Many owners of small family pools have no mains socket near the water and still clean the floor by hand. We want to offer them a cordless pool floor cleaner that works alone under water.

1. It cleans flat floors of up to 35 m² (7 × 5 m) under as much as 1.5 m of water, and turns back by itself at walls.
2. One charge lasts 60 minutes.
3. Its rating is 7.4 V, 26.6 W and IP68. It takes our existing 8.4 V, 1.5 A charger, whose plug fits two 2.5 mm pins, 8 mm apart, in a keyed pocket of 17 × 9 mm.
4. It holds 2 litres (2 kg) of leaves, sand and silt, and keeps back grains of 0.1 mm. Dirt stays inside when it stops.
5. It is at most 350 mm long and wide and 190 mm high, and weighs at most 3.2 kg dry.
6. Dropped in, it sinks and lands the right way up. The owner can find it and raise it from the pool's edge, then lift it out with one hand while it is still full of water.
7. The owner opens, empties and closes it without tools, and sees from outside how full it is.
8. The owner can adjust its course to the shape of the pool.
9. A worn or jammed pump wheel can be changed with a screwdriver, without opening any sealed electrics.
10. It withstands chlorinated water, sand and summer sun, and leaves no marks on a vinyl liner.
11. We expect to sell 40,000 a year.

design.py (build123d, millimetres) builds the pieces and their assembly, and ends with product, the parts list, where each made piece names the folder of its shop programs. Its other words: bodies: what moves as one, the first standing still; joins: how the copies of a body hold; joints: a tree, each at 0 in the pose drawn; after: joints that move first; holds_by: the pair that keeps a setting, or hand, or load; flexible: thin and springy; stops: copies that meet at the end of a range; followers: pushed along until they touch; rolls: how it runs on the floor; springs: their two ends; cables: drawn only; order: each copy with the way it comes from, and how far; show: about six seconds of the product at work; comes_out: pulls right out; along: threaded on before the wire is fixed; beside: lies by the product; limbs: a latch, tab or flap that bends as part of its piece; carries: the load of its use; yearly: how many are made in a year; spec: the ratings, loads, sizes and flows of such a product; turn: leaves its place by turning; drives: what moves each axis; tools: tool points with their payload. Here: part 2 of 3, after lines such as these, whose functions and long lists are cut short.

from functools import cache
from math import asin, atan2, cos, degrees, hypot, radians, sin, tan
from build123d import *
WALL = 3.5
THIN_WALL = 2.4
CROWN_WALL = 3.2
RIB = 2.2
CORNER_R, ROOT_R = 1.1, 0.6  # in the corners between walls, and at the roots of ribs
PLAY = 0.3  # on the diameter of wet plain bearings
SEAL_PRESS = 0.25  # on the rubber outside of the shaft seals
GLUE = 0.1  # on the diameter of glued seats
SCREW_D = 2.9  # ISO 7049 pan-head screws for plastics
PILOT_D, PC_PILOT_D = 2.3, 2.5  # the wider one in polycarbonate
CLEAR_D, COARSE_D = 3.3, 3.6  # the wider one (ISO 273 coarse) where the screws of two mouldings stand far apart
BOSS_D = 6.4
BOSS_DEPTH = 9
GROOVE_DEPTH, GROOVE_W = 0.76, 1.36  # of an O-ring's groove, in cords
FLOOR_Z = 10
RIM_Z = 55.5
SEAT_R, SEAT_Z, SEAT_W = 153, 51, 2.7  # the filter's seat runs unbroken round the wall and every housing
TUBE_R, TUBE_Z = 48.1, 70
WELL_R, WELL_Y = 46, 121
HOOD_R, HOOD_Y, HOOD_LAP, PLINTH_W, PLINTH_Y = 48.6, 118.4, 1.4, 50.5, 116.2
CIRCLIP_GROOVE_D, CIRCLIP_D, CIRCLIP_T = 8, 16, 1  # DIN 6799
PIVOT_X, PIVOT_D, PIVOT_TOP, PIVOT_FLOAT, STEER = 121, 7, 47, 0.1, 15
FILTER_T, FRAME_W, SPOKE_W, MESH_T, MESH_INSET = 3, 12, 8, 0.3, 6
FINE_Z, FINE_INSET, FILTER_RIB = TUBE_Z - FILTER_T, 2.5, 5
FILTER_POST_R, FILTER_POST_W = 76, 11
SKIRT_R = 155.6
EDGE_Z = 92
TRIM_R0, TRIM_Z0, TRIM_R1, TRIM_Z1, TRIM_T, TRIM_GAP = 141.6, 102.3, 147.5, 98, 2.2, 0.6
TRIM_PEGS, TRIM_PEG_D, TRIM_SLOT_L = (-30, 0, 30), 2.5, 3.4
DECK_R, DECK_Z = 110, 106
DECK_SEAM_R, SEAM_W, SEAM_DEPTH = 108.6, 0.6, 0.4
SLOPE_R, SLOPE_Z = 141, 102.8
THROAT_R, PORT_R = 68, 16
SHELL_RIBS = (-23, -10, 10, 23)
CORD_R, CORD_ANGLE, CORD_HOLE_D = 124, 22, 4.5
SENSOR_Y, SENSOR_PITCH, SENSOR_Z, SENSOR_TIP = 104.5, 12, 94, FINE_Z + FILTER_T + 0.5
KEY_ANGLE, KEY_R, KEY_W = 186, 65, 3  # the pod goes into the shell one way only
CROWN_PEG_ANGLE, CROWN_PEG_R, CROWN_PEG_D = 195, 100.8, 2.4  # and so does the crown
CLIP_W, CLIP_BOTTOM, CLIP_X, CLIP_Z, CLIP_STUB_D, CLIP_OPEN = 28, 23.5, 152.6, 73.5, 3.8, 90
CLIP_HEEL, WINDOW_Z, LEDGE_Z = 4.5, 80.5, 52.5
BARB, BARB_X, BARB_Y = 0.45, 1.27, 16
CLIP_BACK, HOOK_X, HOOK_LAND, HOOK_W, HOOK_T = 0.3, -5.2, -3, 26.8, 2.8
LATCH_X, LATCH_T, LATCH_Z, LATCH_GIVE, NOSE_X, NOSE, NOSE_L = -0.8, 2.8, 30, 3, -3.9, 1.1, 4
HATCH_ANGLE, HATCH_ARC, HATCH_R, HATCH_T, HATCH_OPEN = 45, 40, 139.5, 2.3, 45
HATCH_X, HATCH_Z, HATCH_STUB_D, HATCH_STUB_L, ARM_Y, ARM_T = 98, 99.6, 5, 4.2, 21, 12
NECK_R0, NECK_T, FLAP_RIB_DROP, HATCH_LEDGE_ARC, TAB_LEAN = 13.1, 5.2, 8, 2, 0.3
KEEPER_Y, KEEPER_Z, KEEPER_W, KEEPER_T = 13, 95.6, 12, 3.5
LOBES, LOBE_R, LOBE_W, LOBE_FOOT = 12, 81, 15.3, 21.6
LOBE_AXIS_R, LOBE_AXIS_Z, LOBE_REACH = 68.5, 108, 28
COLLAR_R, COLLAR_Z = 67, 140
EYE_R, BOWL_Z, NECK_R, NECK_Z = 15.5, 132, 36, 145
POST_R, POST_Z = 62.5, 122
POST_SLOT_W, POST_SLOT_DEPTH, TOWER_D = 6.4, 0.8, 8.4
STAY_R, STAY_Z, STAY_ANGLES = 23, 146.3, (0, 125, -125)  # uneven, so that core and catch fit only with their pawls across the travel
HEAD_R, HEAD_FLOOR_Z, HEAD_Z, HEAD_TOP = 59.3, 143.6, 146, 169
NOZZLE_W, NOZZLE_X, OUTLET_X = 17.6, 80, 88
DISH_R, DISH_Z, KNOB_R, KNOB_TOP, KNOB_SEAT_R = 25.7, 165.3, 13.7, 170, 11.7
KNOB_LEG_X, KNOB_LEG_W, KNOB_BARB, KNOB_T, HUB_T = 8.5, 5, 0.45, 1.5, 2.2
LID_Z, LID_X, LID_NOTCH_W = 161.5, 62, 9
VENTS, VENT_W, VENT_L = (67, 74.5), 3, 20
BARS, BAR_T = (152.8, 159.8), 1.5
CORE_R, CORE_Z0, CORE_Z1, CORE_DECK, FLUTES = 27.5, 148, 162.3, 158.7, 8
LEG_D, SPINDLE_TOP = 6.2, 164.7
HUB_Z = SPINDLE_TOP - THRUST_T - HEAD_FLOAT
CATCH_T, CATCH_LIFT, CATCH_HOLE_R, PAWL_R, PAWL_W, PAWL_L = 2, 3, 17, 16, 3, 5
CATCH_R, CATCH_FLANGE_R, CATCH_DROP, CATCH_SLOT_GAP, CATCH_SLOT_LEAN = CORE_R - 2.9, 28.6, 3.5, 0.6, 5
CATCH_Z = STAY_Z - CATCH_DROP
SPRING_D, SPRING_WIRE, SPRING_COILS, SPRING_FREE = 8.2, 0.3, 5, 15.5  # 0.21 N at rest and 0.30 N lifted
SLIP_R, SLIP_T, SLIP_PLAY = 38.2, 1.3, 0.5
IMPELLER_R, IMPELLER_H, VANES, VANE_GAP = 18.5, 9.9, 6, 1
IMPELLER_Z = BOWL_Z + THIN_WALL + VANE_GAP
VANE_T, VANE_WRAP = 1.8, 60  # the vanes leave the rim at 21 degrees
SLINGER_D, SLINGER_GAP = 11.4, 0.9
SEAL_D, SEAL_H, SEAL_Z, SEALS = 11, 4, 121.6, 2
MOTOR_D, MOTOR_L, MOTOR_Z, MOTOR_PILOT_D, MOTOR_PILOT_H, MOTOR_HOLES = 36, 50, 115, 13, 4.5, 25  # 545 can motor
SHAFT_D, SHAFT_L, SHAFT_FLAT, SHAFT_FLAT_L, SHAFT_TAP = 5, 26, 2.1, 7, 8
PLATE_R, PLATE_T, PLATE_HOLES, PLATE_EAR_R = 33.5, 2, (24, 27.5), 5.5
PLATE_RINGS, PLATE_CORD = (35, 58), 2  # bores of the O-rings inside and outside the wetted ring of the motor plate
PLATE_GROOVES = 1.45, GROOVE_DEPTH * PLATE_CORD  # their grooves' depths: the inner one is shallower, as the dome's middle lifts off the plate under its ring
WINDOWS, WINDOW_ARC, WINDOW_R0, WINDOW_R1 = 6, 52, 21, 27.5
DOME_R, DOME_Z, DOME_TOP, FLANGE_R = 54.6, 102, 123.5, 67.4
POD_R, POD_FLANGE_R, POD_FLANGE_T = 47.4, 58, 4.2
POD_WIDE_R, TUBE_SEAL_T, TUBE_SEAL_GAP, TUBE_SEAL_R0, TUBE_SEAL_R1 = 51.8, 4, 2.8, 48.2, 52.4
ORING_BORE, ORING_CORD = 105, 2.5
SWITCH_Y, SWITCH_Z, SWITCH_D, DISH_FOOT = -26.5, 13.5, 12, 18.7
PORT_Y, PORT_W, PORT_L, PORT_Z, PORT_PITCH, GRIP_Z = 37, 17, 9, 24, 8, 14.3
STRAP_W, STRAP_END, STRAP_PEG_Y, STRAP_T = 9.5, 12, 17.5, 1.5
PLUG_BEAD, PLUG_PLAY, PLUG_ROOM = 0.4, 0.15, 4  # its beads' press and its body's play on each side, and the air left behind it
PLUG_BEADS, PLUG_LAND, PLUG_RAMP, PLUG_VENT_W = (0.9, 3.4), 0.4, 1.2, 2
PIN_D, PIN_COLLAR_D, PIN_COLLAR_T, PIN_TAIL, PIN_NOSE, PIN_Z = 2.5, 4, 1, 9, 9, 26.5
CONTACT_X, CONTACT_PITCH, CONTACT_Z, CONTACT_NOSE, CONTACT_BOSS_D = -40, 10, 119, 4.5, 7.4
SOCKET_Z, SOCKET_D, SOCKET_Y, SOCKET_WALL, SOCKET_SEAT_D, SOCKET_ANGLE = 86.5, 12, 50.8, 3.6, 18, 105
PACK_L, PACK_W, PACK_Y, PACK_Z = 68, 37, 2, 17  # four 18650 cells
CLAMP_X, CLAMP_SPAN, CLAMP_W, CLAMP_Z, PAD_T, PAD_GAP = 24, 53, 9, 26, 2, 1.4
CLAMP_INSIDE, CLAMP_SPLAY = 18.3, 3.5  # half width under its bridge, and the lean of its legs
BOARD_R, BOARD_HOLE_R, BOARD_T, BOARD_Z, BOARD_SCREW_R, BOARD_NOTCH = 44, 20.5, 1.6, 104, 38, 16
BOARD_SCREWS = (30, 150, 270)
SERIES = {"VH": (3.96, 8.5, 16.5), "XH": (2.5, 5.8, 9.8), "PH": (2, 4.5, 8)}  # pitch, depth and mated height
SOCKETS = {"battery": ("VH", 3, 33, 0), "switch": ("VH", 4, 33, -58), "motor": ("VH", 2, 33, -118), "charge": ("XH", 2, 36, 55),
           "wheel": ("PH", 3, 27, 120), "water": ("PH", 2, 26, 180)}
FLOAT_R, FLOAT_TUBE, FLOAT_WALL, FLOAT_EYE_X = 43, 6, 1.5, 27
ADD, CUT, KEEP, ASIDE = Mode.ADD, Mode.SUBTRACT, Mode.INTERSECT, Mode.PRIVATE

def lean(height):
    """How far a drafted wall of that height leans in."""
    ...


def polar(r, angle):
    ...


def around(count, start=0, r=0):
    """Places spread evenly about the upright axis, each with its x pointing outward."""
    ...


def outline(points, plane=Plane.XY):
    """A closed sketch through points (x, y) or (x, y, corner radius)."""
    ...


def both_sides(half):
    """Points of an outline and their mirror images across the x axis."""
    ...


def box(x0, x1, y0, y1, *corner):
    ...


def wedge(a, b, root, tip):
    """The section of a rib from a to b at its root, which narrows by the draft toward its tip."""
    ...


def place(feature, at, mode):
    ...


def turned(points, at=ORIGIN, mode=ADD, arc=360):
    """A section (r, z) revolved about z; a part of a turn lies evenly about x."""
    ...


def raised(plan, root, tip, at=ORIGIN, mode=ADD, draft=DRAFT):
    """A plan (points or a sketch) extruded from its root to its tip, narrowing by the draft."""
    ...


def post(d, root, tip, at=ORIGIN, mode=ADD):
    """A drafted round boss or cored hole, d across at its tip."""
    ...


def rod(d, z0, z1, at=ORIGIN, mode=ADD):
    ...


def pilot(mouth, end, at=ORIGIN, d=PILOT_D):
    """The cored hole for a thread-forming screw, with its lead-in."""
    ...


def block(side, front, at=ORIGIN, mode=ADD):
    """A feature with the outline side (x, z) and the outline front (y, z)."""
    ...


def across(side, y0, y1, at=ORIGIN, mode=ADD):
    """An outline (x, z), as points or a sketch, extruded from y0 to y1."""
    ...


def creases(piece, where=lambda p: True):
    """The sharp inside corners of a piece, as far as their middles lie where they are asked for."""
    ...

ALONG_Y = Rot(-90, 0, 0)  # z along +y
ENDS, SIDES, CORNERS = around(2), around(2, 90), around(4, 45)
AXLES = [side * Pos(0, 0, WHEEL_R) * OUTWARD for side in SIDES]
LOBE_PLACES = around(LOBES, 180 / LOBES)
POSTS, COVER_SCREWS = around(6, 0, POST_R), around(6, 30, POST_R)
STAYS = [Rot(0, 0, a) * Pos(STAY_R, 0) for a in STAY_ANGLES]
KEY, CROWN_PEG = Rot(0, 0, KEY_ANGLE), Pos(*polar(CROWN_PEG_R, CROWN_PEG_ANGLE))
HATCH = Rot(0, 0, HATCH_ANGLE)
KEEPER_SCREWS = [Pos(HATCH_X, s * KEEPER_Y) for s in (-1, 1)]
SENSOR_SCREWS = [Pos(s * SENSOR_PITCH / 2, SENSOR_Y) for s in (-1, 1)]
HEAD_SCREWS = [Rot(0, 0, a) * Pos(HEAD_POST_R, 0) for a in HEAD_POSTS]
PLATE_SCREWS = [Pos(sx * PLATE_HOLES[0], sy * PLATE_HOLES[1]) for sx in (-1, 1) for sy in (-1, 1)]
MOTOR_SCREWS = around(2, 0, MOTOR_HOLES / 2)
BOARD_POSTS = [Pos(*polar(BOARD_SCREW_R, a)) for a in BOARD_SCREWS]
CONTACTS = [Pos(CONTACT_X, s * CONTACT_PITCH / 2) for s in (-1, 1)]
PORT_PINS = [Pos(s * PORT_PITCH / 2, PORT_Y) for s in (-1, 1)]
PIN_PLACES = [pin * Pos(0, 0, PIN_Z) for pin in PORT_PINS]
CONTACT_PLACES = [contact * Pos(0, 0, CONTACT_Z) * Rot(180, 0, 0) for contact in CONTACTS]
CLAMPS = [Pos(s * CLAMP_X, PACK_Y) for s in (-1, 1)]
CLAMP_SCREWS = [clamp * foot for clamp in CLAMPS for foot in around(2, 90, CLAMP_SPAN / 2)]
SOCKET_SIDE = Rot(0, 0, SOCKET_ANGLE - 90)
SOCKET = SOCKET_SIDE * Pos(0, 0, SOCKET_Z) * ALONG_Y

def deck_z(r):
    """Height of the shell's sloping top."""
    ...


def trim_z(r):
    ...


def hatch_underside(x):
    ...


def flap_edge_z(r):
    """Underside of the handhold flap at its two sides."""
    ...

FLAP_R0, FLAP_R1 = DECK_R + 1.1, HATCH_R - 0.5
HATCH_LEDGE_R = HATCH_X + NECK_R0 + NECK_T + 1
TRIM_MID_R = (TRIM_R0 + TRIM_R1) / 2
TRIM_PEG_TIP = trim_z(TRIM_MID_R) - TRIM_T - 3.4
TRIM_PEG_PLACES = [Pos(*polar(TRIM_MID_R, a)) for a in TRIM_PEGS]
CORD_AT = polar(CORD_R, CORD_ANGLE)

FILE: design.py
@cache
def make_shell():
    under, skirt, back = DECK_Z - WALL, SKIRT_R - WALL, CLIP_X - CLIP_HEEL
    with BuildPart() as shell:
        turned([(THROAT_R, DECK_Z), (DECK_R, DECK_Z), (SLOPE_R, SLOPE_Z), (TRIM_R0, TRIM_Z0), (TRIM_R1, TRIM_Z1), (SKIRT_R - 0.5, EDGE_Z, 1.2), (SKIRT_R, RIM_Z),
                (skirt + 0.1, RIM_Z), (skirt - 0.4, EDGE_Z - 2.2, 2), (SLOPE_R - 1.2, SLOPE_Z - 3.9, 3), (DECK_R, under), (THROAT_R, under)])
        turned(box(DECK_SEAM_R - SEAM_W / 2, DECK_SEAM_R + SEAM_W / 2, DECK_Z - SEAM_DEPTH, DECK_Z), mode=CUT)
        # Ports under the crown's lobes, ribbed teeth between them, and ears for the pod
        rod(2 * PORT_R, under, DECK_Z, [lobe * Pos(LOBE_R, 0) for lobe in LOBE_PLACES], CUT)
        block([(THROAT_R + 1, under + 1), (THROAT_R + 1.1, under - 4), (88, under - 4), (94, under + 1)], wedge(-RIB / 2, RIB / 2, under + 1, under - 4), around(LOBES))
        ear = DOME_Z - WALL
        block([(POD_FLANGE_R + 0.4, ear), (THROAT_R + 2.8, ear), (THROAT_R + 3, under + 1), (THROAT_R - 0.2, under + 1), (THROAT_R - 0.25, DOME_Z), (POD_FLANGE_R + 0.4, DOME_Z)],
              wedge(-4.6, 4.6, under + 1, ear), around(len(POSTS)))
        rod(COARSE_D, ear, DOME_Z, POSTS, CUT)
        # A key for the notch of the dome and a hole for the peg of the crown
        raised(box(KEY_R + 0.2, THROAT_R + 0.2, 0.15 - KEY_W / 2, KEY_W / 2 - 0.15), under, DECK_Z - 0.5, [KEY], draft=0)
        rod(CROWN_PEG_D + 0.3, under, DECK_Z, [CROWN_PEG], CUT)
        # Ribs that centre the shell in the tray, and press both filters down inside their seat, where the frames can give
        fine, foot = FINE_Z + FILTER_T, SEAT_Z + FILTER_T + 0.4
        block([(SLOPE_R + 3.5, fine), (SEAT_R - 2.4, fine), (SEAT_R - 2.2, foot), (SEAT_R - 0.6, foot), (SEAT_R - 0.2, RIM_Z), (skirt + 1, RIM_Z), (skirt + 1, EDGE_Z - 1.5), (SLOPE_R + 2.8, TRIM_Z1 - 0.7)],
              wedge(-1.15, 1.15, TRIM_Z1, SEAT_Z + FILTER_T), [corner * Rot(0, 0, a) for corner in CORNERS for a in SHELL_RIBS])
        # Four cross-shaped posts hold the filters' spokes down against the suction
        half, foot = FILTER_POST_W / 2, FINE_Z + FILTER_T + 0.2
        raised(box(-half, half, -1.2, 1.2), under + 0.5, foot, around(4, 0, FILTER_POST_R))
        raised(box(-1.2, 1.2, -SPOKE_W / 2, SPOKE_W / 2), under + 0.5, foot, around(4, 0, FILTER_POST_R))
        # Wheel arches, with a rebate that closes on the tray's hood
        rod(2 * WELL_R + 1, WELL_Y, 160, AXLES, CUT)
        with BuildPart(mode=CUT):
            rod(2 * HOOD_R + 0.2, WELL_Y, 160, AXLES)
            turned([(0, RIM_Z - 1), (skirt + HOOD_LAP + 0.4, RIM_Z - 1), (skirt + HOOD_LAP, EDGE_Z), (0, EDGE_Z)], mode=KEEP)
        # A pocket behind each clip, its window, and seats for its stubs
        half = CLIP_W / 2 + 0.3
        block([(back - 2.3, RIM_Z), (skirt + 0.8, RIM_Z), (skirt + 0.8, EDGE_Z - 1.5), (back - 2.8, TRIM_Z1 - 2.3)], wedge(-half - 5, half + 5, TRIM_Z1, RIM_Z), CORNERS)
        block([(back - 0.2, RIM_Z), (160, RIM_Z), (160, WINDOW_Z), (skirt - 0.8, WINDOW_Z), (skirt - 0.9, EDGE_Z - 2), (back + 0.25, EDGE_Z + 0.5)],
              wedge(-half - 0.15, half + 0.15, RIM_Z, EDGE_Z + 1), CORNERS, CUT)
        seat = CLIP_STUB_D / 2 + 0.1
        stubs = [corner * Pos(CLIP_X, 0, CLIP_Z) for corner in CORNERS]
        # The core forms the back of each seat's barb through a groove from below
        draft = lean(CLIP_Z - RIM_Z + 1) + 0.02
        raised(box(-seat - draft, BARB_X + draft, -BARB_Y - draft, BARB_Y + draft), RIM_Z - 1 - CLIP_Z, 0, stubs, CUT)
        rod(2 * seat, -half - 3.6, half + 3.6, [stub * ALONG_Y for stub in stubs], CUT)
        across([(0, -seat), (6, -seat - 0.1), (6, seat + 0.4), (2.3, seat), (1.45, seat - BARB), (0, seat - BARB)], -BARB_Y, BARB_Y, stubs, CUT)
        for s in (-1, 1):
            across(both_sides([(0, seat), (6, seat + 0.1)]), BARB_Y, half + 3.6, [stub * Rot(90 - 90 * s, 0, 0) for stub in stubs], CUT)
        # Grooves for the trim, each with a hole for its middle peg and slots along the groove for the outer two
        turned([(TRIM_R0, TRIM_Z0 + 1), (TRIM_R0, TRIM_Z0 - TRIM_T), (TRIM_R1, TRIM_Z1 - TRIM_T), (TRIM_R1, TRIM_Z0 + 1)], around(4), CUT, 90 - TRIM_GAP)
        rod(TRIM_PEG_D + GLUE, EDGE_Z, TRIM_Z0, around(4, 0, TRIM_MID_R), CUT)
        with BuildSketch(mode=ASIDE) as slot:
            SlotOverall(TRIM_SLOT_L, TRIM_PEG_D + 2 * GLUE, rotation=90)
        raised(slot.sketch, EDGE_Z, TRIM_Z0, [spot for a in TRIM_PEGS if a for spot in around(4, a, TRIM_MID_R)], CUT, draft=0)
        # Handhold, with ledges that shut the gaps round its flap
        turned([(DECK_R, DECK_Z + 1), (DECK_R, DECK_Z - 0.3), (DECK_R + 1.7, DECK_Z - 2), (DECK_R + 1.7, TRIM_Z1), (HATCH_R - 3, TRIM_Z1), (HATCH_R - 3, hatch_underside(HATCH_R - 3)),
                (HATCH_R, hatch_underside(HATCH_R)), (HATCH_R, DECK_Z + 1)], [HATCH], CUT, HATCH_ARC)
        r0, r1 = HATCH_LEDGE_R, HATCH_R - 1
        for s in (-1, 1):
            turned([(r0, flap_edge_z(r0) - 0.1), (r1, flap_edge_z(r1) - 0.1), (r1, flap_edge_z(r1) - 2), (r0, flap_edge_z(r0) - 2)], [HATCH * Rot(0, 0, s * HATCH_ARC / 2)], arc=HATCH_LEDGE_ARC)
            turned([(r0, deck_z(r0) - 1), (r1, deck_z(r1) - 1), (r1, flap_edge_z(r1) - 1), (r0, flap_edge_z(r0) - 1)], [HATCH * Rot(0, 0, s * (HATCH_ARC / 2 + HATCH_LEDGE_ARC / 4))], arc=HATCH_LEDGE_ARC / 2)
        turned([(0, DECK_Z), (CORD_HOLE_D / 2 + 1.8, DECK_Z), (CORD_HOLE_D / 2, deck_z(CORD_R) - 0.8), (CORD_HOLE_D / 2, TRIM_Z1), (0, TRIM_Z1)], [Pos(*CORD_AT)], CUT)
        # Bosses for the flap's keeper and the wheel sensor
        for spots, tip in (([HATCH * spot for spot in KEEPER_SCREWS], KEEPER_Z), (SENSOR_SCREWS, SENSOR_Z)):
            post(BOSS_D, under + 1, tip, spots)
            pilot(tip, under + 1.2, spots)
    return shell.part


@cache
def make_trim():
    r0, r1, tip = TRIM_R0 + 0.1, TRIM_R1 - 0.1, TRIM_PEG_TIP
    with BuildPart() as trim:
        turned([(r0, trim_z(r0)), (r0, trim_z(r0) - TRIM_T), (r1, trim_z(r1) - TRIM_T), (r1, trim_z(r1))], arc=90 - TRIM_GAP - 0.1)
        turned([(0, tip), (TRIM_PEG_D / 2 - 0.4, tip), (TRIM_PEG_D / 2, tip + 0.6), (TRIM_PEG_D / 2, trim_z(TRIM_MID_R) - 1.1), (0, trim_z(TRIM_MID_R) - 1.1)], TRIM_PEG_PLACES)
    return trim.part


HOOK_TOP = LEDGE_Z - CLIP_Z
LATCH_ROOT, LATCH_Y = HOOK_TOP - HOOK_T, HOOK_W / 2 - LATCH_T


@cache
def make_clip():
    """Hangs on two stubs along y. Its stiff hook draws the tray up and bears it almost under the stubs, so that the load does not swing it open.
    Two latches below the hook snap sideways past the beads of the tray's ribs, 0.6 each at 0.7% strain, and let go at a pull of 10 N."""
    low, face, nose = CLIP_BOTTOM - CLIP_Z, SKIRT_R - CLIP_X, LATCH_Z - CLIP_Z
    side = [(CLIP_BACK, low + 2), (1, low), (face + 1, low), (face + 1, 0.8), (face - 0.5, 2.2), (face - 0.5, CLIP_HEEL), (0.6, CLIP_HEEL), (-0.4, 2.4), (-1.6, 1.2), (-1.6, -1.2), (CLIP_BACK, -3.5)]
    hook = [(1, HOOK_TOP + 1.4), (CLIP_BACK, HOOK_TOP + 1.4), (CLIP_BACK, HOOK_TOP, 0.8), (HOOK_LAND, HOOK_TOP), (HOOK_X, HOOK_TOP - 0.9), (HOOK_X, LATCH_ROOT + 0.1), (1, LATCH_ROOT)]
    with BuildPart() as clip:
        for s in (-1, 1):
            raised(side, 0, s * CLIP_W / 2, [Location(Plane.XZ)])
            raised(hook, 0, s * HOOK_W / 2, [Location(Plane.XZ)])
            y, crest = s * HOOK_W / 2, s * (HOOK_W / 2 + NOSE)
            raised(box(HOOK_X + 0.2, LATCH_X, s * LATCH_Y, y), LATCH_ROOT + 0.5, nose - NOSE_L / 2, draft=0)
            raised([(NOSE_X - NOSE, y), (NOSE_X - 0.2, crest), (NOSE_X + 0.2, crest), (NOSE_X + 0.2 + NOSE, y)], nose + NOSE_L / 2, nose - NOSE_L / 2, draft=0)
        rod(2 * SKIRT_R, low - 1, CLIP_HEEL + 1, [Pos(-CLIP_X, 0)], KEEP)
        end = CLIP_W / 2 + 3.5
        turned([(0, -end), *[(r, z) for z, r in ((-end, CLIP_STUB_D / 2 - 0.4), (0.4 - end, CLIP_STUB_D / 2), (end - 0.4, CLIP_STUB_D / 2), (end, CLIP_STUB_D / 2 - 0.4))], (0, end)], [ALONG_Y])
    return clip.part


@cache
def make_handhold_flap():
    """Lifts on two goose-neck arms; they stop it against the underside of the shell. Arms and stubs are sized for the flooded robot's 70 N."""
    r0, r1, neck0, neck1, bar = FLAP_R0, FLAP_R1, NECK_R0, NECK_R0 + NECK_T, NECK_T / 2
    edge = ((DECK_R + 1.7) ** 2 - ARM_Y**2) ** 0.5 - HATCH_X, DECK_Z - WALL - 0.2 - HATCH_Z
    droop = degrees(atan2(edge[1], edge[0]) - asin(bar / hypot(*edge))) - HATCH_OPEN
    with BuildSketch(Plane.XZ.shift_origin((HATCH_X, 0, HATCH_Z))) as arm:
        Circle(neck1)
        Circle(neck0, mode=CUT)
        add(outline([(0, 0), polar(30, droop), (30, hatch_underside(HATCH_X + 30) + 1.6 - HATCH_Z), (0, hatch_underside(HATCH_X) + 1.6 - HATCH_Z)]), mode=KEEP)
        with Locations(polar((neck1 - bar - 0.1) / 2, droop)):
            SlotCenterToCenter(neck1 - bar - 0.1, 2 * bar, rotation=droop)
    with BuildPart() as flap:
        turned([(r0, deck_z(r0)), (r0, deck_z(r0) - 0.6), (r0 + 2.5, flap_edge_z(r0 + 2.5)), (r1, flap_edge_z(r1)), (r1, deck_z(r1))], arc=HATCH_ARC - 0.7)
        across([(90, hatch_underside(90)), (150, hatch_underside(150)), (150, 90), (90, 90)], -60, 60, mode=CUT)
        # A triangle of ribs leads the pull on the tab straight into the arms
        x, root, tip = HATCH_X + neck1 - 2.4, hatch_underside(HATCH_X + neck1) + 1, HATCH_Z - FLAP_RIB_DROP
        raised(box(x - THIN_WALL / 2, x + THIN_WALL / 2, -ARM_Y - 2, ARM_Y + 2), root, tip - 0.2)
        run, sweep, end = HATCH_R - 4.2 - x, ARM_Y - 3, hatch_underside(HATCH_R - 4.2)
        length = hypot(run, sweep)
        block([(0, root), (0, tip), (5, tip), (length, end - 2), (length + 0.1, end + 1)], wedge(-THIN_WALL / 2, THIN_WALL / 2, root, tip),
              [Pos(x, s * (ARM_Y + 1.5)) * Rot(0, 0, -s * degrees(atan2(sweep, run))) for s in (-1, 1)])
        fillet(creases(flap, lambda p: abs(p.Z - hatch_underside(p.X)) < 0.01), ROOT_R)
        # Finger tab
        top = deck_z(r1) + 4.6
        block([(r1 - 3.2, deck_z(r1) - 1), (r1, deck_z(r1) - 1), (r1 + TAB_LEAN, top - 2.2), (r1 + 4, top - 2.2, 0.8), (r1 + 4, top, 1), (r1 - 3, top, 1.5)],
              [(-8.2, deck_z(r1) - 1), (8.2, deck_z(r1) - 1), (8, top, 1.2), (-8, top, 1.2)])
        for s in (-1, 1):
            with BuildPart():
                across(arm.sketch, -ARM_Y - ARM_T, ARM_Y + ARM_T)
                raised(box(HATCH_X - 5, HATCH_X + neck1 + 3, s * ARM_Y, s * (ARM_Y + 2 * ARM_T)), DECK_Z, HATCH_Z - neck1, mode=KEEP)
            rod(HATCH_STUB_D, s * (ARM_Y - HATCH_STUB_L), s * (ARM_Y + 1), [Pos(HATCH_X, 0, HATCH_Z) * ALONG_Y])
    return flap.part


@cache
def make_flap_keeper():
    """Holds the flap's stubs against the shell; its screws stand in line with them."""
    low, end, top, seat = KEEPER_Z - KEEPER_T, ARM_Y - 0.3, DECK_Z - WALL, (HATCH_STUB_D + PLAY) / 2
    with BuildPart() as keeper:
        raised(box(HATCH_X - KEEPER_W / 2, HATCH_X + KEEPER_W / 2, -end, end, 0.6), low, KEEPER_Z)
        raised(box(HATCH_X - KEEPER_W / 2 + 0.5, HATCH_X + KEEPER_W / 2 - 0.5, -1.8, 1.8), KEEPER_Z, top, [Pos(0, s * (end - 1.9)) for s in (-1, 1)])
        across([(HATCH_X - seat - 0.1, top), (HATCH_X - seat, HATCH_Z - seat, seat - 0.1), (HATCH_X + seat, HATCH_Z - seat, seat - 0.1), (HATCH_X + seat + 0.1, top)], -end, end, mode=CUT)
        rod(CLEAR_D, low, KEEPER_Z, KEEPER_SCREWS, CUT)
    return keeper.part


# ======== Crown and head

def lobe(inset, low):
    """One duct of the crown on its flared foot, so far inside the outer face."""
    w, reach, foot = LOBE_W - inset, LOBE_REACH - inset, LOBE_FOOT - inset
    flank = polar(w, 86)
    with BuildPart() as duct:
        with BuildSketch(Plane.XY.offset(LOBE_AXIS_Z).shift_origin((LOBE_AXIS_R, 0, LOBE_AXIS_Z))):
            with BuildLine():
                side, root = (reach - w + flank[0], flank[1]), (0, flank[1] + (reach - w + flank[0]) * tan(radians(4)))
                ThreePointArc(side, (reach, 0), (side[0], -side[1]))
                Polyline(side, root, (0, -root[1]), (side[0], -side[1]))
            make_face()
        revolve(axis=Axis((LOBE_AXIS_R, 0, LOBE_AXIS_Z), (0, -1, 0)), revolution_arc=120)
        knee = DECK_Z + 2 - 0.45 * inset
        turned([(0, low), (foot, low), (foot - 0.1, knee, CORNER_R) if inset else (foot - 0.1, knee), (foot - 9.1, knee + 7.5), (0, knee + 7.5)], [Pos(LOBE_R, 0)])
    return duct.part


@cache
def crown_body(inset=0, low=DECK_Z):
    """The crown as a solid, so far inside its outer face: a flared collar and twelve lobes."""
    with BuildPart() as body:
        turned([(0, low), (LOBE_R - 1 - inset, low), (LOBE_R - 1.5 - inset, DECK_Z + 4 - 0.3 * inset), (COLLAR_R + 0.2 - inset, COLLAR_Z - 8 - 0.3 * inset, 8 + inset),
                (COLLAR_R - inset, COLLAR_Z - inset, 0.6 if inset else 2), (0, COLLAR_Z - inset)])
        place(lobe(inset, low), LOBE_PLACES, ADD)
        if not inset:
            fillet(creases(body), CORNER_R)
    return body.part


def stay_plan(grow=0):
    """One of the three stays that carry the core."""
    return box(-3.3 - grow, 3.3 + grow, -4.6 - grow, 4.6 + grow, 3.1 + grow)


@cache
def make_crown():
    t, floor, roof = THIN_WALL, BOWL_Z + THIN_WALL, COLLAR_Z - CROWN_WALL
    with BuildPart() as crown:
        add(crown_body())
        add(crown_body(CROWN_WALL, DECK_Z - 1), mode=CUT)
        # The impeller's bowl and the neck that the head turns on
        rod(2 * (NECK_R - 1), BOWL_Z, NECK_Z, mode=CUT)
        turned([(EYE_R + 1.4, BOWL_Z), (STAY_R + 7.5, BOWL_Z, 3), (NECK_R, roof + 0.5), (NECK_R, COLLAR_Z + 3), (NECK_R - 0.4, NECK_Z), (NECK_R - t + 0.2, NECK_Z), (NECK_R - t, roof + 1.5, 3),
                (STAY_R + 6.3, floor, 1.5), (EYE_R, floor), (EYE_R, BOWL_Z + 1.4)])
        fillet(creases(crown, lambda p: hypot(p.X, p.Y) < NECK_R + 1), ROOT_R)
        # Three stays for the core, which also carry the catch
        raised(stay_plan(), BOWL_Z + 1, STAY_Z, STAYS)
        raised(box(-5, 5, -LEG_D / 2 - 0.05, LEG_D / 2 + 0.05), STAY_Z - 0.8, STAY_Z, STAYS, CUT, draft=0)
        pilot(STAY_Z - 0.8, floor, STAYS, PC_PILOT_D)
        # Six posts for the pod
        post(BOSS_D - 0.4, roof + 1, POST_Z, POSTS)
        block([(POST_R, POST_Z + 1), (COLLAR_R + 3.9, POST_Z + 1), (COLLAR_R - 1.2, roof - 5), (COLLAR_R - 1.2, roof + 1), (POST_R, roof + 1)], wedge(-RIB / 2, RIB / 2, roof + 1, POST_Z), around(len(POSTS)))
        pilot(POST_Z, POST_Z + 11, POSTS, PC_PILOT_D)
        # Peg that clocks it on the shell
        turned([(0, DECK_Z + 0.5), (CROWN_PEG_D / 2, DECK_Z + 0.5), (CROWN_PEG_D / 2, DECK_Z - 2.5), (CROWN_PEG_D / 2 - 0.4, DECK_Z - 3), (0, DECK_Z - 3)], [CROWN_PEG])
    return crown.part


@cache
def make_slip_ring():
    """Loose wear ring between the crown's neck and the head."""
    bore = NECK_R + SLIP_PLAY / 2
    with BuildPart() as ring:
        turned([(bore + 0.4, COLLAR_Z), (SLIP_R + 4.8, COLLAR_Z), (SLIP_R + 4.8, COLLAR_Z + SLIP_T), (SLIP_R, COLLAR_Z + SLIP_T, ROOT_R), (SLIP_R - 0.05, NECK_Z - 0.6), (SLIP_R - 0.6, NECK_Z),
                (bore + 0.05, NECK_Z), (bore, COLLAR_Z + 3), (bore, COLLAR_Z + 0.5)])
    return ring.part


def teardrop(r, w):
    """The head's plan: a circle of radius r that sweeps into a nozzle, 2 w wide at the outlet."""
    sweep = (OUTLET_X**2 + w**2 - r**2) / (2 * (r - w))
    x, y = OUTLET_X * r / (r + sweep), (w + sweep) * r / (r + sweep)
    with BuildSketch() as plan:
        with BuildLine():
            ThreePointArc((x, y), (-r, 0), (x, -y))
            RadiusArc((x, -y), (OUTLET_X, -w), sweep)
            Line((OUTLET_X, -w), (OUTLET_X, w))
            RadiusArc((OUTLET_X, w), (x, y), sweep)
        make_face()
    return plan.sketch


HEAD_RISE = (HEAD_TOP - HEAD_Z) / (sin(radians(80)) - sin(radians(4)))


def head_plan(t, inset=0):
    """Radius and nozzle's half width of the head at the angle t of its elliptical shoulder."""
    return 40.5 + (17.2 - inset) * cos(t), NOZZLE_W - inset - (4.6 - inset) * (1 - cos(t) ** 0.6) - 0.25 * sin(t)


@cache
def head_body(inset=0, first=4):
    """The cover as a solid, so far inside its outer face: teardrop plans on an elliptical shoulder."""
    rise = HEAD_RISE * (1 - inset / (HEAD_TOP - HEAD_Z))
    with BuildPart() as body:
        turns = [radians(first + (80 - first) * k / 7) for k in range(8)]
        loft([teardrop(*head_plan(t, inset)).moved(Pos(0, 0, HEAD_Z + rise * (sin(t) - sin(radians(4))))) for t in turns])
    return body.part


def beyond_nozzle(x=NOZZLE_X):
    raised(box(x, 100, -40, 40), HEAD_FLOOR_Z - 5, KNOB_TOP, mode=CUT, draft=0)


@cache
def make_head_cover():
    t, roof, hub, bore = THIN_WALL, HEAD_TOP - THIN_WALL, HUB_Z, (PIVOT_D + PLAY) / 2
    with BuildPart() as cover:
        add(head_body())
        raised(teardrop(HEAD_R, NOZZLE_W + 0.9), HEAD_Z, HEAD_Z + t, draft=0)
        add(head_body(t, 1), mode=CUT)
        beyond_nozzle()
        # Seam round the top, which crosses it before the vents and has a notch at the back
        r, w = head_plan(asin((LID_Z - HEAD_Z) / HEAD_RISE + sin(radians(4))))
        with BuildPart(mode=CUT):
            raised(teardrop(r + 2, w + 2), LID_Z, KNOB_TOP, draft=0)
            raised(teardrop(r - SEAM_W, w - SEAM_W), LID_Z, KNOB_TOP, mode=CUT, draft=0)
            beyond_nozzle(LID_X)
        raised(box(LID_X - SEAM_W, LID_X, -30, 30), HEAD_TOP - SEAM_DEPTH, KNOB_TOP, mode=CUT, draft=0)
        raised(box(-HEAD_R, -r - 0.1, -LID_NOTCH_W / 2, LID_NOTCH_W / 2), LID_Z - 1.2, KNOB_TOP, mode=CUT, draft=0)
        # Dished centre with the seat of the knob and the bearing
        rod(2 * DISH_R - 1, DISH_Z - 5, HEAD_TOP, mode=CUT)
        turned([(DISH_R, HEAD_TOP), (DISH_R - 2.6, DISH_Z, 2), (KNOB_SEAT_R, DISH_Z), (KNOB_SEAT_R, DISH_Z + 2), (KNOB_SEAT_R - 0.4, DISH_Z + 2.5), (KNOB_SEAT_R - 1.9, DISH_Z + 2.5),
                (KNOB_SEAT_R - 2.1, hub, ROOT_R), (bore, hub), (bore + 0.1, CORE_DECK + 1.1), (bore + 0.6, CORE_DECK + 0.6), (bore + 2.2, CORE_DECK + 0.6), (bore + 2.3, hub - HUB_T, ROOT_R), (KNOB_SEAT_R - 0.8, hub - HUB_T),
                (KNOB_SEAT_R, DISH_Z - t, ROOT_R), (DISH_R - 1.4, DISH_Z - t, 3), (DISH_R + 1.4, roof + 0.2), (DISH_R + 1.4, HEAD_TOP)])
        fillet(creases(cover, lambda p: abs(hypot(p.X, p.Y) - DISH_R) < 2), CORNER_R)
        raised(box(KNOB_LEG_X - 1.9, KNOB_LEG_X + 0.05, -KNOB_LEG_W / 2 - 0.2, KNOB_LEG_W / 2 + 0.2), hub - HUB_T, hub, ENDS, CUT, draft=0)
        # Two stops, half a turn apart, that run against the lifted catch
        raised(box(PAWL_R - 3.5, PAWL_R + PAWL_L / 2, -PAWL_W / 2 - 0.2 - t, -PAWL_W / 2 - 0.2), DISH_Z - 1, DISH_Z - t - 2.9, SIDES, draft=0)
        raised(box(-VENT_W / 2, VENT_W / 2, -VENT_L / 2, VENT_L / 2, 0.6), roof - 1, HEAD_TOP, [Pos(x, 0) for x in VENTS], CUT, draft=0)
        # Posts for the floor's screws
        with BuildPart(mode=ASIDE) as posts:
            post(BOSS_D - 0.4, HEAD_TOP, HEAD_Z, HEAD_SCREWS)
            raised(box(0, 12, -RIB / 2, RIB / 2), HEAD_TOP, HEAD_Z + t, HEAD_SCREWS[1:3])
            add(head_body(t / 2, 2), mode=KEEP)
        add(posts.part)
        pilot(HEAD_Z, HEAD_Z + 15, HEAD_SCREWS, PC_PILOT_D)
    return cover.part

@cache
def make_head_floor():
    bore, low = SLIP_R + SLIP_PLAY / 2, COLLAR_Z + SLIP_T
    with BuildPart() as floor:
        raised(teardrop(HEAD_R - 0.4, NOZZLE_W + 0.7), HEAD_FLOOR_Z, HEAD_Z, draft=0)
        beyond_nozzle()
        # Lip that locates the cover
        lip = HEAD_R - 1.6 - THIN_WALL - 0.35
        turned([(lip - 1.5, HEAD_Z), (lip, HEAD_Z), (lip - 0.1, HEAD_Z + 1.4), (lip - 0.5, HEAD_Z + 1.9), (lip - 1.4, HEAD_Z + 1.9)], [Rot(0, 0, 180)], arc=270)
        turned([(HEAD_R - 5.5, HEAD_FLOOR_Z), (HEAD_R - 2.8, HEAD_FLOOR_Z), (HEAD_R - 3.6, low), (HEAD_R - 5.4, low)])
        rod(2 * (bore + THIN_WALL), low, HEAD_FLOOR_Z)
        turned([(0, low), (bore + 0.5, low), (bore + 0.05, low + 0.5), (bore, HEAD_Z), (0, HEAD_Z)], mode=CUT)
        rod(CLEAR_D, HEAD_FLOOR_Z, HEAD_Z, HEAD_SCREWS, CUT)
    return floor.part


OUTLET_MID = (HEAD_FLOOR_Z + HEAD_TOP) / 2


@cache
def make_outlet():
    """Barred mouth of the nozzle; z is the way of the jet."""
    w, h, t, depth = NOZZLE_W + 0.8, (HEAD_TOP - HEAD_FLOOR_Z) / 2, THIN_WALL, OUTLET_X - NOZZLE_X
    with BuildPart() as outlet:
        raised([(-w, -h, 1), (w, -h, 1), (w, h, 4.5), (-w, h, 4.5)], 0, depth, draft=4)
        raised(box(3 - w, w - 3, t - h - 0.1, h - t + 0.1, 1.5), depth, 0, mode=CUT)
        raised(box(-w + 2, w - 2, -BAR_T / 2 - 0.1, BAR_T / 2 + 0.1), 0, depth - 0.5, [Pos(0, z - OUTLET_MID) for z in BARS])
        # Two tongues that locate it in the cover
        across([(w - 4.4, -2.5), (w - 3.5, -2.5), (w - 3.2, 0), (w - 2, 0), (w - 2, 3), (w - 3.2, 3), (w - 4.5, 0)], -2, 2, ENDS)
    return outlet.part


@cache
def make_knob():
    """Covers the screw that holds the head; two legs snap behind the cover's hub, and their ramps let go when it is prised at a notch of its rim."""
    bore, under, hub = KNOB_SEAT_R + 0.1, KNOB_TOP - KNOB_T, HUB_Z
    x, barb, hook = KNOB_LEG_X, KNOB_LEG_X + KNOB_BARB, hub - HUB_T - 0.05
    with BuildPart() as knob:
        turned([(0, KNOB_TOP), (KNOB_R - 0.1, KNOB_TOP, 1), (KNOB_R, DISH_Z), (bore + 0.3, DISH_Z), (bore, DISH_Z + 0.4), (bore, under), (0, under)])
        raised(box(bore - 1, KNOB_R + 1, -2.5, 2.5), DISH_Z, DISH_Z + 1, [Rot(0, 0, 135), Rot(0, 0, -45)], CUT, draft=0)
        block([(x - 1.2, under), (barb + 0.07, under), (barb + 0.02, hub + 0.1), (x, hub + 0.1), (x, hook), (barb, hook - KNOB_BARB), (barb, hook - 0.8), (x - 0.4, hook - 1.9), (x - 1.1, hook - 1.9)],
              wedge(-KNOB_LEG_W / 2, KNOB_LEG_W / 2, under, hook - 1.9), ENDS)
    return knob.part


CORE_UNDER = CORE_DECK - RIB


@cache
def make_core():
    """Fixed middle of the head: its spindle carries the cover, and the catch slides on its legs."""
    inner = CORE_R - 2.6
    with BuildPart() as core:
        turned([(0, CORE_DECK), (CORE_R - 2.2, CORE_DECK, CORNER_R), (CORE_R - 2, CORE_Z1), (CORE_R - 0.1, CORE_Z1, 0.6), (CORE_R, CORE_UNDER + 1), (CORE_R - 0.4, CORE_UNDER + 1),
                (CORE_R - 0.6, CORE_Z0, 0.8), (inner + 0.1, CORE_Z0), (inner, CORE_UNDER, CORNER_R), (0, CORE_UNDER)])
        raised(box(CORE_R - 1.2, CORE_R + 1, -0.9, 0.9), CORE_Z0, CORE_UNDER + 0.5, around(FLUTES, 7.5), CUT)
        post(LEG_D - 0.2, CORE_UNDER + 1, STAY_Z - 0.8, STAYS)
        post(CLEAR_D, CORE_DECK, STAY_Z - 0.8, STAYS, CUT)
        post(6, CORE_Z1, CORE_DECK, STAYS, CUT)
        post(PIVOT_D, CORE_DECK, SPINDLE_TOP)
        post(SPRING_D - 2 * SPRING_WIRE - 0.5, CORE_UNDER, CORE_UNDER - 3)
        pilot(SPINDLE_TOP, CORE_UNDER - 3)
        raised(box(PAWL_R - PAWL_L / 2 - 0.3, PAWL_R + PAWL_L / 2 + 0.3, -PAWL_W / 2 - 0.3, PAWL_W / 2 + 0.3), CORE_UNDER, CORE_DECK, SIDES, CUT, draft=0)
    return core.part


@cache
def make_catch():
    """A ring piston in the core, open in the middle to the low pressure behind the impeller. Its flange reaches out under the core, where the impeller's
    swirl has become pressure: at full speed that lifts it, and its pawls hold the head.
    After a pause the pump runs for half a second at 40% speed: the spring keeps the catch down, and 7 N mm of swirl turn the head past it,
    against 3 N mm that the stays and the thrust washer take. If the wheel then stays still, the controller repeats the step."""
    with BuildPart() as catch:
        # Ring, and the flange that hangs from it, slotted for the stays
        top, flange, web = STAY_Z + CATCH_T, CATCH_Z + CATCH_T, CATCH_R - CATCH_T
        turned([(CATCH_HOLE_R, top), (CATCH_R - lean(top - flange), top), (CATCH_R, flange, ROOT_R / 2), (CATCH_FLANGE_R, flange), (CATCH_FLANGE_R, CATCH_Z),
                (web + lean(CATCH_DROP), CATCH_Z), (web, STAY_Z, ROOT_R), (CATCH_HOLE_R, STAY_Z)])
        raised(stay_plan(CATCH_SLOT_GAP), CATCH_Z, STAY_Z, STAYS, CUT, CATCH_SLOT_LEAN)
        # Bar that carries the pawls and the spring's seat
        raised(box(-PAWL_W / 2 - 0.5, PAWL_W / 2 + 0.5, -CATCH_HOLE_R - 1, CATCH_HOLE_R + 1), STAY_Z, STAY_Z + CATCH_T, draft=0)
        rod(SPRING_D + 2, STAY_Z, STAY_Z + CATCH_T)
        turned(box(SPRING_D / 2 - 2, SPRING_D / 2 - SPRING_WIRE - 0.2, STAY_Z + CATCH_T, STAY_Z + CATCH_T + 1.5))
        raised(box(-LEG_D / 2 - 0.25, 6, -LEG_D / 2 - 0.25, LEG_D / 2 + 0.25, LEG_D / 2), STAY_Z, STAY_Z + CATCH_T, STAYS, CUT, draft=0)
        raised(box(PAWL_R - PAWL_L / 2 - 2, PAWL_R + PAWL_L / 2 + 2, -PAWL_W / 2 - 0.15, PAWL_W / 2 + 0.15), STAY_Z + 1, CORE_UNDER - CATCH_LIFT, SIDES)
        raised(box(PAWL_R - PAWL_L / 2, PAWL_R + PAWL_L / 2, -PAWL_W / 2, PAWL_W / 2), CORE_UNDER - CATCH_LIFT, CORE_DECK + 0.6, SIDES)
    return catch.part


SPRING_L = CORE_UNDER - STAY_Z - CATCH_T


@cache
def make_catch_spring():
    with BuildPart() as spring:
        turned(box(SPRING_D / 2 - SPRING_WIRE, SPRING_D / 2, 0, SPRING_L))
    return spring.part


# ======== Pump

SHAFT_TOP = MOTOR_Z + SHAFT_L
IMPELLER_SEAT = SHAFT_TOP + 1.9
SEAL_TOP = SEAL_Z + SEALS * SEAL_H + 0.3
PLATE_TOP = MOTOR_Z + PLATE_T


@cache
def make_impeller():
    """Open radial wheel with backward-curved vanes. Its bore has a flat and bottoms on the motor's shaft, and its hub slings silt off the seal."""
    top, plate, hub = IMPELLER_Z + IMPELLER_H, IMPELLER_Z + IMPELLER_H - 2, SEAL_TOP + SLINGER_GAP
    bore = SHAFT_D / 2 + 0.03
    with BuildSketch() as vane:
        with BuildLine(mode=ASIDE) as camber:
            ThreePointArc(polar(4.6, 0), polar(12, -VANE_WRAP / 2), polar(IMPELLER_R - 1, -VANE_WRAP))
        SlotArc(camber.edges()[0], VANE_T)
    with BuildPart() as impeller:
        rod(2 * (IMPELLER_R + 1), plate, top)
        raised(vane.sketch, plate, IMPELLER_Z, around(VANES))
        fillet(creases(impeller), ROOT_R)
        post(SLINGER_D, plate, hub)
        rod(2 * IMPELLER_R, hub, top, mode=KEEP)
        flat = SHAFT_TOP - SHAFT_FLAT_L + 0.5
        turned([(0, hub), (bore + 0.6, hub), (bore + 0.1, hub + 0.5), (bore, flat), (0, flat)], mode=CUT)
        with BuildSketch(Plane.XY.offset(flat)):
            Circle(bore)
            add(outline(box(SHAFT_FLAT + 0.03, 5, -5, 5)), mode=CUT)
        extrude(amount=SHAFT_TOP - flat, mode=CUT)
        rod(CLEAR_D, SHAFT_TOP, top, mode=CUT)
        rod(BOSS_D, IMPELLER_SEAT, top, mode=CUT)
    return impeller.part


@cache
def make_motor_plate():
    """Carries the motor and cools it: the pump's whole flow passes over its ring between the two O-rings.
    Can, paste and plate make 5 K/W beside the 10 K/W of the pod's air, so the 9.3 W of loss warm the can by 32 K."""
    with BuildPart() as plate:
        with BuildSketch() as blank:
            Circle(PLATE_R)
            with Locations(*PLATE_SCREWS):
                Circle(PLATE_EAR_R)
            fillet([v for v in blank.vertices() if abs(hypot(v.X, v.Y) - PLATE_R) < 0.01 and abs(v.Y) > 1], 3)
            Circle(MOTOR_PILOT_D / 2 + 0.05, mode=CUT)
            with Locations(*PLATE_SCREWS, *MOTOR_SCREWS):
                Circle(CLEAR_D / 2, mode=CUT)
        extrude(amount=PLATE_T)
    return plate.part


# ======== Sealed pod

ORING_R = (ORING_BORE + ORING_CORD) / 2
ORING_DEPTH = GROOVE_DEPTH * ORING_CORD
PORT_ROOF = PORT_Z + 4
SHOULDER_Z = TUBE_Z + TUBE_SEAL_GAP


@cache
def make_dome():
    """Top of the pod: it carries motor, shaft seals and board, and turns the water toward the impeller."""
    flange, roof, inner, seat = DOME_Z + WALL, DOME_TOP - WALL, DOME_R - WALL, (SEAL_D - SEAL_PRESS) / 2
    with BuildSketch() as window:
        Circle(WINDOW_R1)
        Circle(WINDOW_R0, mode=CUT)
        add(outline([(0, 0), polar(40, -WINDOW_ARC / 2), polar(40, WINDOW_ARC / 2)]), mode=KEEP)
        fillet(window.vertices(), 1.5)
    with BuildPart() as dome:
        turned([(SHAFT_D / 2 + 0.5, roof), (26, roof, 20), (inner - 0.4, roof - 3.4, 9), (inner, DOME_Z + 0.6), (inner + 0.4, DOME_Z), (FLANGE_R, DOME_Z), (FLANGE_R, flange), (DOME_R, flange, 1),
                (DOME_R - 0.4, DOME_TOP - 3.8, 12), (26, DOME_TOP, 23), (seat + 2.6, DOME_TOP, 1), (seat + 2.4, SEAL_TOP, 1), (seat + 0.4, SEAL_TOP),
                (seat, SEAL_TOP - 0.8), (seat, SEAL_Z), (SHAFT_D / 2 + 0.5, SEAL_Z)])
        raised(box(KEY_R, FLANGE_R + 1, -KEY_W / 2, KEY_W / 2), DOME_Z, flange, [KEY], CUT, draft=0)
        # Towers under the crown's posts, with radial slots that centre the crown however the two shrink, and bosses for the battery cover's six screws
        post(TOWER_D, flange - 1, POST_Z + POST_SLOT_DEPTH, POSTS)
        block([(DOME_R - 2, flange - 1), (POST_R - 2, flange - 1), (POST_R - 2, POST_Z - 3), (DOME_R - 2, flange + 6)], wedge(-RIB / 2, RIB / 2, flange - 1, POST_Z), around(len(POSTS)))
        post(COARSE_D, DOME_Z, POST_Z, POSTS, CUT)
        raised(box(-TOWER_D, TOWER_D, -POST_SLOT_W / 2, POST_SLOT_W / 2), POST_Z, POST_Z + POST_SLOT_DEPTH, POSTS, CUT, draft=0)
        post(BOSS_D, flange - 1, DOME_Z + 12, COVER_SCREWS)
        pilot(DOME_Z, DOME_Z + 10, COVER_SCREWS)
        # Seat of the motor plate: two grooves for O-rings, and between them windows that let the water reach it
        turned(wedge(WINDOW_R0 - 5, WINDOW_R1 + 5, roof + 0.5, PLATE_TOP))
        for bore, depth in zip(PLATE_RINGS, PLATE_GROOVES):
            r, half = (bore + PLATE_CORD) / 2, GROOVE_W * PLATE_CORD / 2
            turned(box(r - half, r + half, PLATE_TOP, PLATE_TOP + depth), mode=CUT)
        raised(window.sketch, DOME_TOP, PLATE_TOP, around(WINDOWS), CUT)
        # The motor's pilot centres its shaft in the seals
        pilot_r = MOTOR_PILOT_D / 2 + 0.04
        turned([(pilot_r, roof + 0.5), (pilot_r, PLATE_TOP + 0.8), (pilot_r + 0.4, PLATE_TOP + 0.4), (pilot_r + 2.2, PLATE_TOP + 0.4), (pilot_r + 2.3, roof + 0.5)])
        # Blind bosses for the motor plate and the board
        post(BOSS_D, roof, PLATE_TOP, PLATE_SCREWS)
        post(BOSS_D, roof, PLATE_TOP + BOSS_DEPTH + 1.5, PLATE_SCREWS)
        pilot(PLATE_TOP, PLATE_TOP + BOSS_DEPTH - 0.5, PLATE_SCREWS)
        post(BOSS_D - 0.4, roof, BOARD_Z, BOARD_POSTS)
        pilot(BOARD_Z, roof - 2, BOARD_POSTS)
        # Bosses that are moulded round the water contacts, and the key that clocks the cover
        post(CONTACT_BOSS_D, CONTACT_Z, DOME_TOP, CONTACTS)
        post(CONTACT_BOSS_D, CONTACT_Z, CONTACT_Z - 2.5, CONTACTS)
        place(make_water_contact(), CONTACT_PLACES, CUT)
        raised(box(inner - 2.4, inner + 1, -1.2, 1.2), roof - 4, DOME_Z + 0.3)
    return dome.part


def pod_r(z):
    """Outside radius of the battery cover, which widens at a shoulder above the tray's tube."""
    return POD_R + lean(z - FLOOR_Z) if z <= SHOULDER_Z else POD_WIDE_R + lean(z - SHOULDER_Z)


def grip_plan(grow=0):
    """The finger recess at the charging port."""
    with BuildSketch() as plan:
        add(outline([(-25 - grow, 50), (-23 - grow, PORT_Y - 7 - grow, 3 + grow), (23 + grow, PORT_Y - 7 - grow, 3 + grow), (25 + grow, 50)]))
        Circle(POD_R - 2 + grow / 4, mode=KEEP)
    return plan.sketch


@cache
def make_battery_cover():
    """The cup that hangs through the tray, with switch and charging port in its bottom face."""
    top, under, lip = FLOOR_Z + WALL, DOME_Z - POD_FLANGE_T, DOME_R - WALL - 0.25
    groove0, groove1, switch = ORING_R - GROOVE_W * ORING_CORD / 2, ORING_R + GROOVE_W * ORING_CORD / 2, [Pos(0, SWITCH_Y)]
    with BuildPart(mode=ASIDE) as floor:
        # Pads over the switch's dish and the finger recess, and the port's tower
        turned([(0, top - 1), (DISH_FOOT + 2.4, top - 1), (16.4, SWITCH_Z + WALL), (0, SWITCH_Z + WALL)], switch)
        raised(grip_plan(THIN_WALL), top - 1, GRIP_Z + THIN_WALL)
        raised(box(-PORT_W / 2 - RIB, PORT_W / 2 + RIB, PORT_Y - PORT_L / 2 - RIB, 50, 2), top - 1, PORT_ROOF)
        # Cradle of the battery
        raised(box(-RIB / 2, RIB / 2, -CLAMP_SPAN / 2, CLAMP_SPAN / 2), top - 1, PACK_Z, CLAMPS)
        raised(box(PACK_L / 2 + 0.1, 50, -RIB / 2, RIB / 2), top - 1, PACK_Z + 18, [Pos(0, PACK_Y + y) * end for end in ENDS for y in (-8, 8)])
        post(BOSS_D, top - 1, CLAMP_Z, CLAMP_SCREWS)
        turned([(0, top - 1), (POD_R - 1.5, top - 1), (pod_r(TUBE_Z) - 1.5, TUBE_Z), (0, TUBE_Z)], mode=KEEP)
    with BuildPart() as cover:
        # Cup with its shoulder, flange with the seal ring's groove, and the lip that enters the dome
        turned([(0, FLOOR_Z), (POD_R, FLOOR_Z, 1), (pod_r(SHOULDER_Z), SHOULDER_Z), (POD_WIDE_R, SHOULDER_Z), (pod_r(under), under), (POD_FLANGE_R - 0.1, under), (POD_FLANGE_R, DOME_Z), (groove1, DOME_Z), (groove1, DOME_Z - ORING_DEPTH),
                (groove0, DOME_Z - ORING_DEPTH), (groove0, DOME_Z), (lip, DOME_Z), (lip - 0.05, DOME_Z + 2), (lip - 0.6, DOME_Z + 2.6), (lip - 2, DOME_Z + 2.6),
                (POD_WIDE_R - WALL, SHOULDER_Z + WALL, 1), (pod_r(SHOULDER_Z) - WALL, SHOULDER_Z + 1, 2), (POD_R - WALL, top, 1), (0, top)])
        add(floor.part)
        raised(both_sides([(-6, 5.2), (4.4, 4.4, 4)]), DOME_Z, under, COVER_SCREWS)
        rod(CLEAR_D, under, DOME_Z, COVER_SCREWS, CUT)
        raised(box(lip - 3, lip + 0.3, -1.4, 1.4), DOME_Z, DOME_Z + 3, mode=CUT, draft=0)
        pilot(CLAMP_Z, CLAMP_Z - BOSS_DEPTH, CLAMP_SCREWS)
        # Dish of the switch
        turned([(0, FLOOR_Z), (DISH_FOOT, FLOOR_Z), (15, SWITCH_Z), (SWITCH_D / 2 + 0.1, SWITCH_Z), (SWITCH_D / 2 + 0.1, PACK_Z), (0, PACK_Z)], switch, CUT)
        # Finger recess, keyed port, and the groove and peg for the plug's strap
        raised(grip_plan(), FLOOR_Z, GRIP_Z, mode=CUT)
        raised(port_plan(), GRIP_Z, PORT_Z, [Pos(0, PORT_Y)], CUT)
        place(make_charging_pin(), PIN_PLACES, CUT)
        raised(box(-STRAP_W / 2 - 0.2, STRAP_W / 2 + 0.2, STRAP_END - 0.2, PORT_Y), FLOOR_Z, FLOOR_Z + STRAP_T + 0.1, mode=CUT, draft=0)
        raised(box(-1.8, 1.8, -1.8, 1.8), FLOOR_Z, top - 1, [Pos(0, STRAP_PEG_Y)], draft=0)
        # Seat of the sensor's socket, with a flat for its nut
        flat = SOCKET_Y - SOCKET_WALL - lean(SOCKET_Z - SHOULDER_Z)
        raised(box(-11, 11, flat, flat + 2), SHOULDER_Z + 1, under, [SOCKET_SIDE])
        rod(SOCKET_SEAT_D, SOCKET_Y, SOCKET_Y + 2, [SOCKET], CUT)
        rod(SOCKET_D + 0.2, SOCKET_Y - 6, SOCKET_Y, [SOCKET], CUT)
    return cover.part


@cache
def make_tube_seal():
    """Ring of closed-cell foam under the pod's shoulder, squeezed 30%: it keeps the pump from drawing through the tray's tube."""
    with BuildPart() as seal:
        turned(box(TUBE_SEAL_R0, TUBE_SEAL_R1, 0, TUBE_SEAL_T))
    return seal.part


def port_plan(grow=0):
    """The charging port, with the key that lets the plug in one way only."""
    w, l = PORT_W / 2 + grow, PORT_L / 2 + grow
    return [(w, l, 1.5), (-w, l, 1.5), (-w, -l, 1.5), (grow - 1, -l), (grow - 1, 1.8 - l), (1 - grow, 1.8 - l), (1 - grow, -l), (w, -l, 1.5)]


@cache
def make_port_plug():
    """Seals the charging port, and hangs on its strap."""
    low, top = FLOOR_Z + 0.1, PORT_Z - PLUG_ROOM
    with BuildPart() as plug:
        raised(box(-13.5, 13.5, PORT_Y - 5.7, PORT_Y + 5.7, 5.5), low, GRIP_Z, draft=0)
        raised(box(-STRAP_W / 2, STRAP_W / 2, STRAP_END, PORT_Y), low, low + STRAP_T, draft=0)
        raised(box(-1.55, 1.55, -1.55, 1.55), low, GRIP_Z, [Pos(0, STRAP_PEG_Y)], CUT, draft=0)
        # Two ramped beads hold it in; the leading one has a notch that lets the air out, and the one at the mouth seals
        beads = [Pos(0, PORT_Y, GRIP_Z + z) for z in PLUG_BEADS]
        raised(port_plan(PLUG_BEAD), -PLUG_LAND, 0, beads, draft=0)
        raised(port_plan(PLUG_BEAD), 0, PLUG_RAMP, beads, draft=30)
        raised(box(-PLUG_VENT_W / 2, PLUG_VENT_W / 2, 0, PORT_L), -PLUG_LAND, PLUG_RAMP, beads[1:], CUT, draft=0)
        raised(port_plan(-PLUG_PLAY), GRIP_Z, top, [Pos(0, PORT_Y)])
        rod(PIN_D + 0.3, top, PIN_Z - PIN_COLLAR_T - PIN_NOSE - 0.6, PORT_PINS, CUT)
    return plug.part


def pin_profile(nose):
    """Half section of a headed contact: the tail points to +z, the nose to -z. The collar lies inside the wall that is moulded round it, and holds it both ways."""
    r, big, t = PIN_D / 2, PIN_COLLAR_D / 2, PIN_COLLAR_T
    return [(0, -t - nose), (r - 0.4, -t - nose), (r, 0.5 - t - nose), (r, -t), (big - 0.25, -t), (big, 0.25 - t), (big, 0), (r, 0), (r, PIN_TAIL - 0.5), (r - 0.3, PIN_TAIL), (0, PIN_TAIL)]


@cache
def make_charging_pin():
    with BuildPart() as pin:
        turned(pin_profile(PIN_NOSE))
    return pin.part


@cache
def make_water_contact():
    with BuildPart() as pin:
        turned(pin_profile(CONTACT_NOSE))
    return pin.part


CLAMP_TOP = PACK_Z + PACK_W + PAD_GAP
CLAMP_FOOT = CLAMP_INSIDE + (CLAMP_TOP - CLAMP_Z) * tan(radians(CLAMP_SPLAY))


@cache
def make_battery_clamp():
    """Hat-shaped strap along y; its legs splay, so that the mould's halves shut beside them without rubbing."""
    t, end, top = RIB, CLAMP_SPAN / 2 + 3.6, CLAMP_TOP + RIB
    half = [(end, CLAMP_Z), (end, CLAMP_Z + t), (CLAMP_FOOT + t, CLAMP_Z + t, 0.8), (CLAMP_INSIDE + t, top, 3.5)]
    room = [(CLAMP_FOOT, CLAMP_Z), (CLAMP_INSIDE, CLAMP_TOP, 1.3)]
    flip = lambda points: [(-p[0], *p[1:]) for p in reversed(points)]
    with BuildPart() as clamp:
        block(wedge(-CLAMP_W / 2, CLAMP_W / 2, CLAMP_Z, top), [*half, *flip(half), *flip(room)[::-1], *room[::-1]])
        rod(CLEAR_D, CLAMP_Z, CLAMP_Z + t, around(2, 90, CLAMP_SPAN / 2), CUT)
    return clamp.part


PAD_W, PAD_L = CLAMP_W - 2, PACK_W - 14


@cache
def make_battery_pad():
    with BuildPart() as pad:
        raised(box(-PAD_W / 2, PAD_W / 2, -PAD_L / 2, PAD_L / 2, 1), 0, PAD_T, draft=0)
    return pad.part


BOARD = Pos(0, 0, BOARD_Z) * Rot(180, 0, 0)  # its parts hang downward
BOARD_NOTCH_X = CONTACT_X + 8


@cache
def make_board():
    """Ring round the motor, notched for the leads of the water contacts."""
    with BuildPart() as board:
        with BuildSketch():
            Circle(BOARD_R)
            Circle(BOARD_HOLE_R, mode=CUT)
            add(outline(box(-60, BOARD_NOTCH_X, -BOARD_NOTCH / 2, BOARD_NOTCH / 2, 1.5)), mode=CUT)
            with Locations(*[polar(BOARD_SCREW_R, -a) for a in BOARD_SCREWS]):
                Circle(1.6, mode=CUT)
            # Holes of the power connectors
            with Locations(*[Rot(0, 0, -angle) * Pos(r, (k - (ways - 1) / 2) * SERIES[series][0]) for series, ways, r, angle in SOCKETS.values() if series == "VH" for k in range(ways)]):
                Circle(0.85, mode=CUT)
        extrude(amount=BOARD_T)
    return board.part


# ======== Float

@cache
def make_float_half():
    """Two of these, one turned over, are welded into a hollow ring with an eye for the cord."""
    with BuildPart() as half:
        Torus(FLOAT_R, FLOAT_TUBE)
        raised(both_sides([(FLOAT_EYE_X - 7, 9, 8), (FLOAT_R - 2, 15)]), 0, 2.6, draft=0)
        Torus(FLOAT_R, FLOAT_TUBE - FLOAT_WALL, mode=CUT)
        split(bisect_by=Plane.XY)
        rod(5, 0, 3, [Pos(FLOAT_EYE_X, 0)], CUT)
        rod(2, -1.2, 1, [Pos(FLOAT_EYE_X + 4, 7)])
        rod(2.1, 0, 1.4, [Pos(FLOAT_EYE_X + 4, -7)], CUT)
    return half.part


# ======== Bought parts

@cache
def make_screw(length, d=SCREW_D, tip=2.3):
    """Pan head with cross recess."""
    with BuildPart() as screw:
        turned([(0, -length), (d / 2 - tip / 2, -length), (d / 2, tip - length), (d / 2, 0), (2.75, 0), (2.75, 1.3), (1.8, 2.4), (0, 2.4)])
        across([(-1.5, 2.4), (-0.4, 0.7), (0.4, 0.7), (1.5, 2.4)], -0.3, 0.3, [Location(), Rot(0, 0, 90)], CUT)
    return screw.part


def make_machine_screw(length):
    return make_screw(length, 3, 0.4)


@cache
def make_circlip():
    """E-clip, open toward -y."""
    with BuildPart() as circlip:
        turned(box(CIRCLIP_GROOVE_D / 2, CIRCLIP_D / 2, 0, CIRCLIP_T))
        raised([(-3.3, 0), (3.3, 0), (3.3, -3), (4.4, -9), (-4.4, -9), (-3.3, -3)], 0, CIRCLIP_T, mode=CUT, draft=0)
    return circlip.part
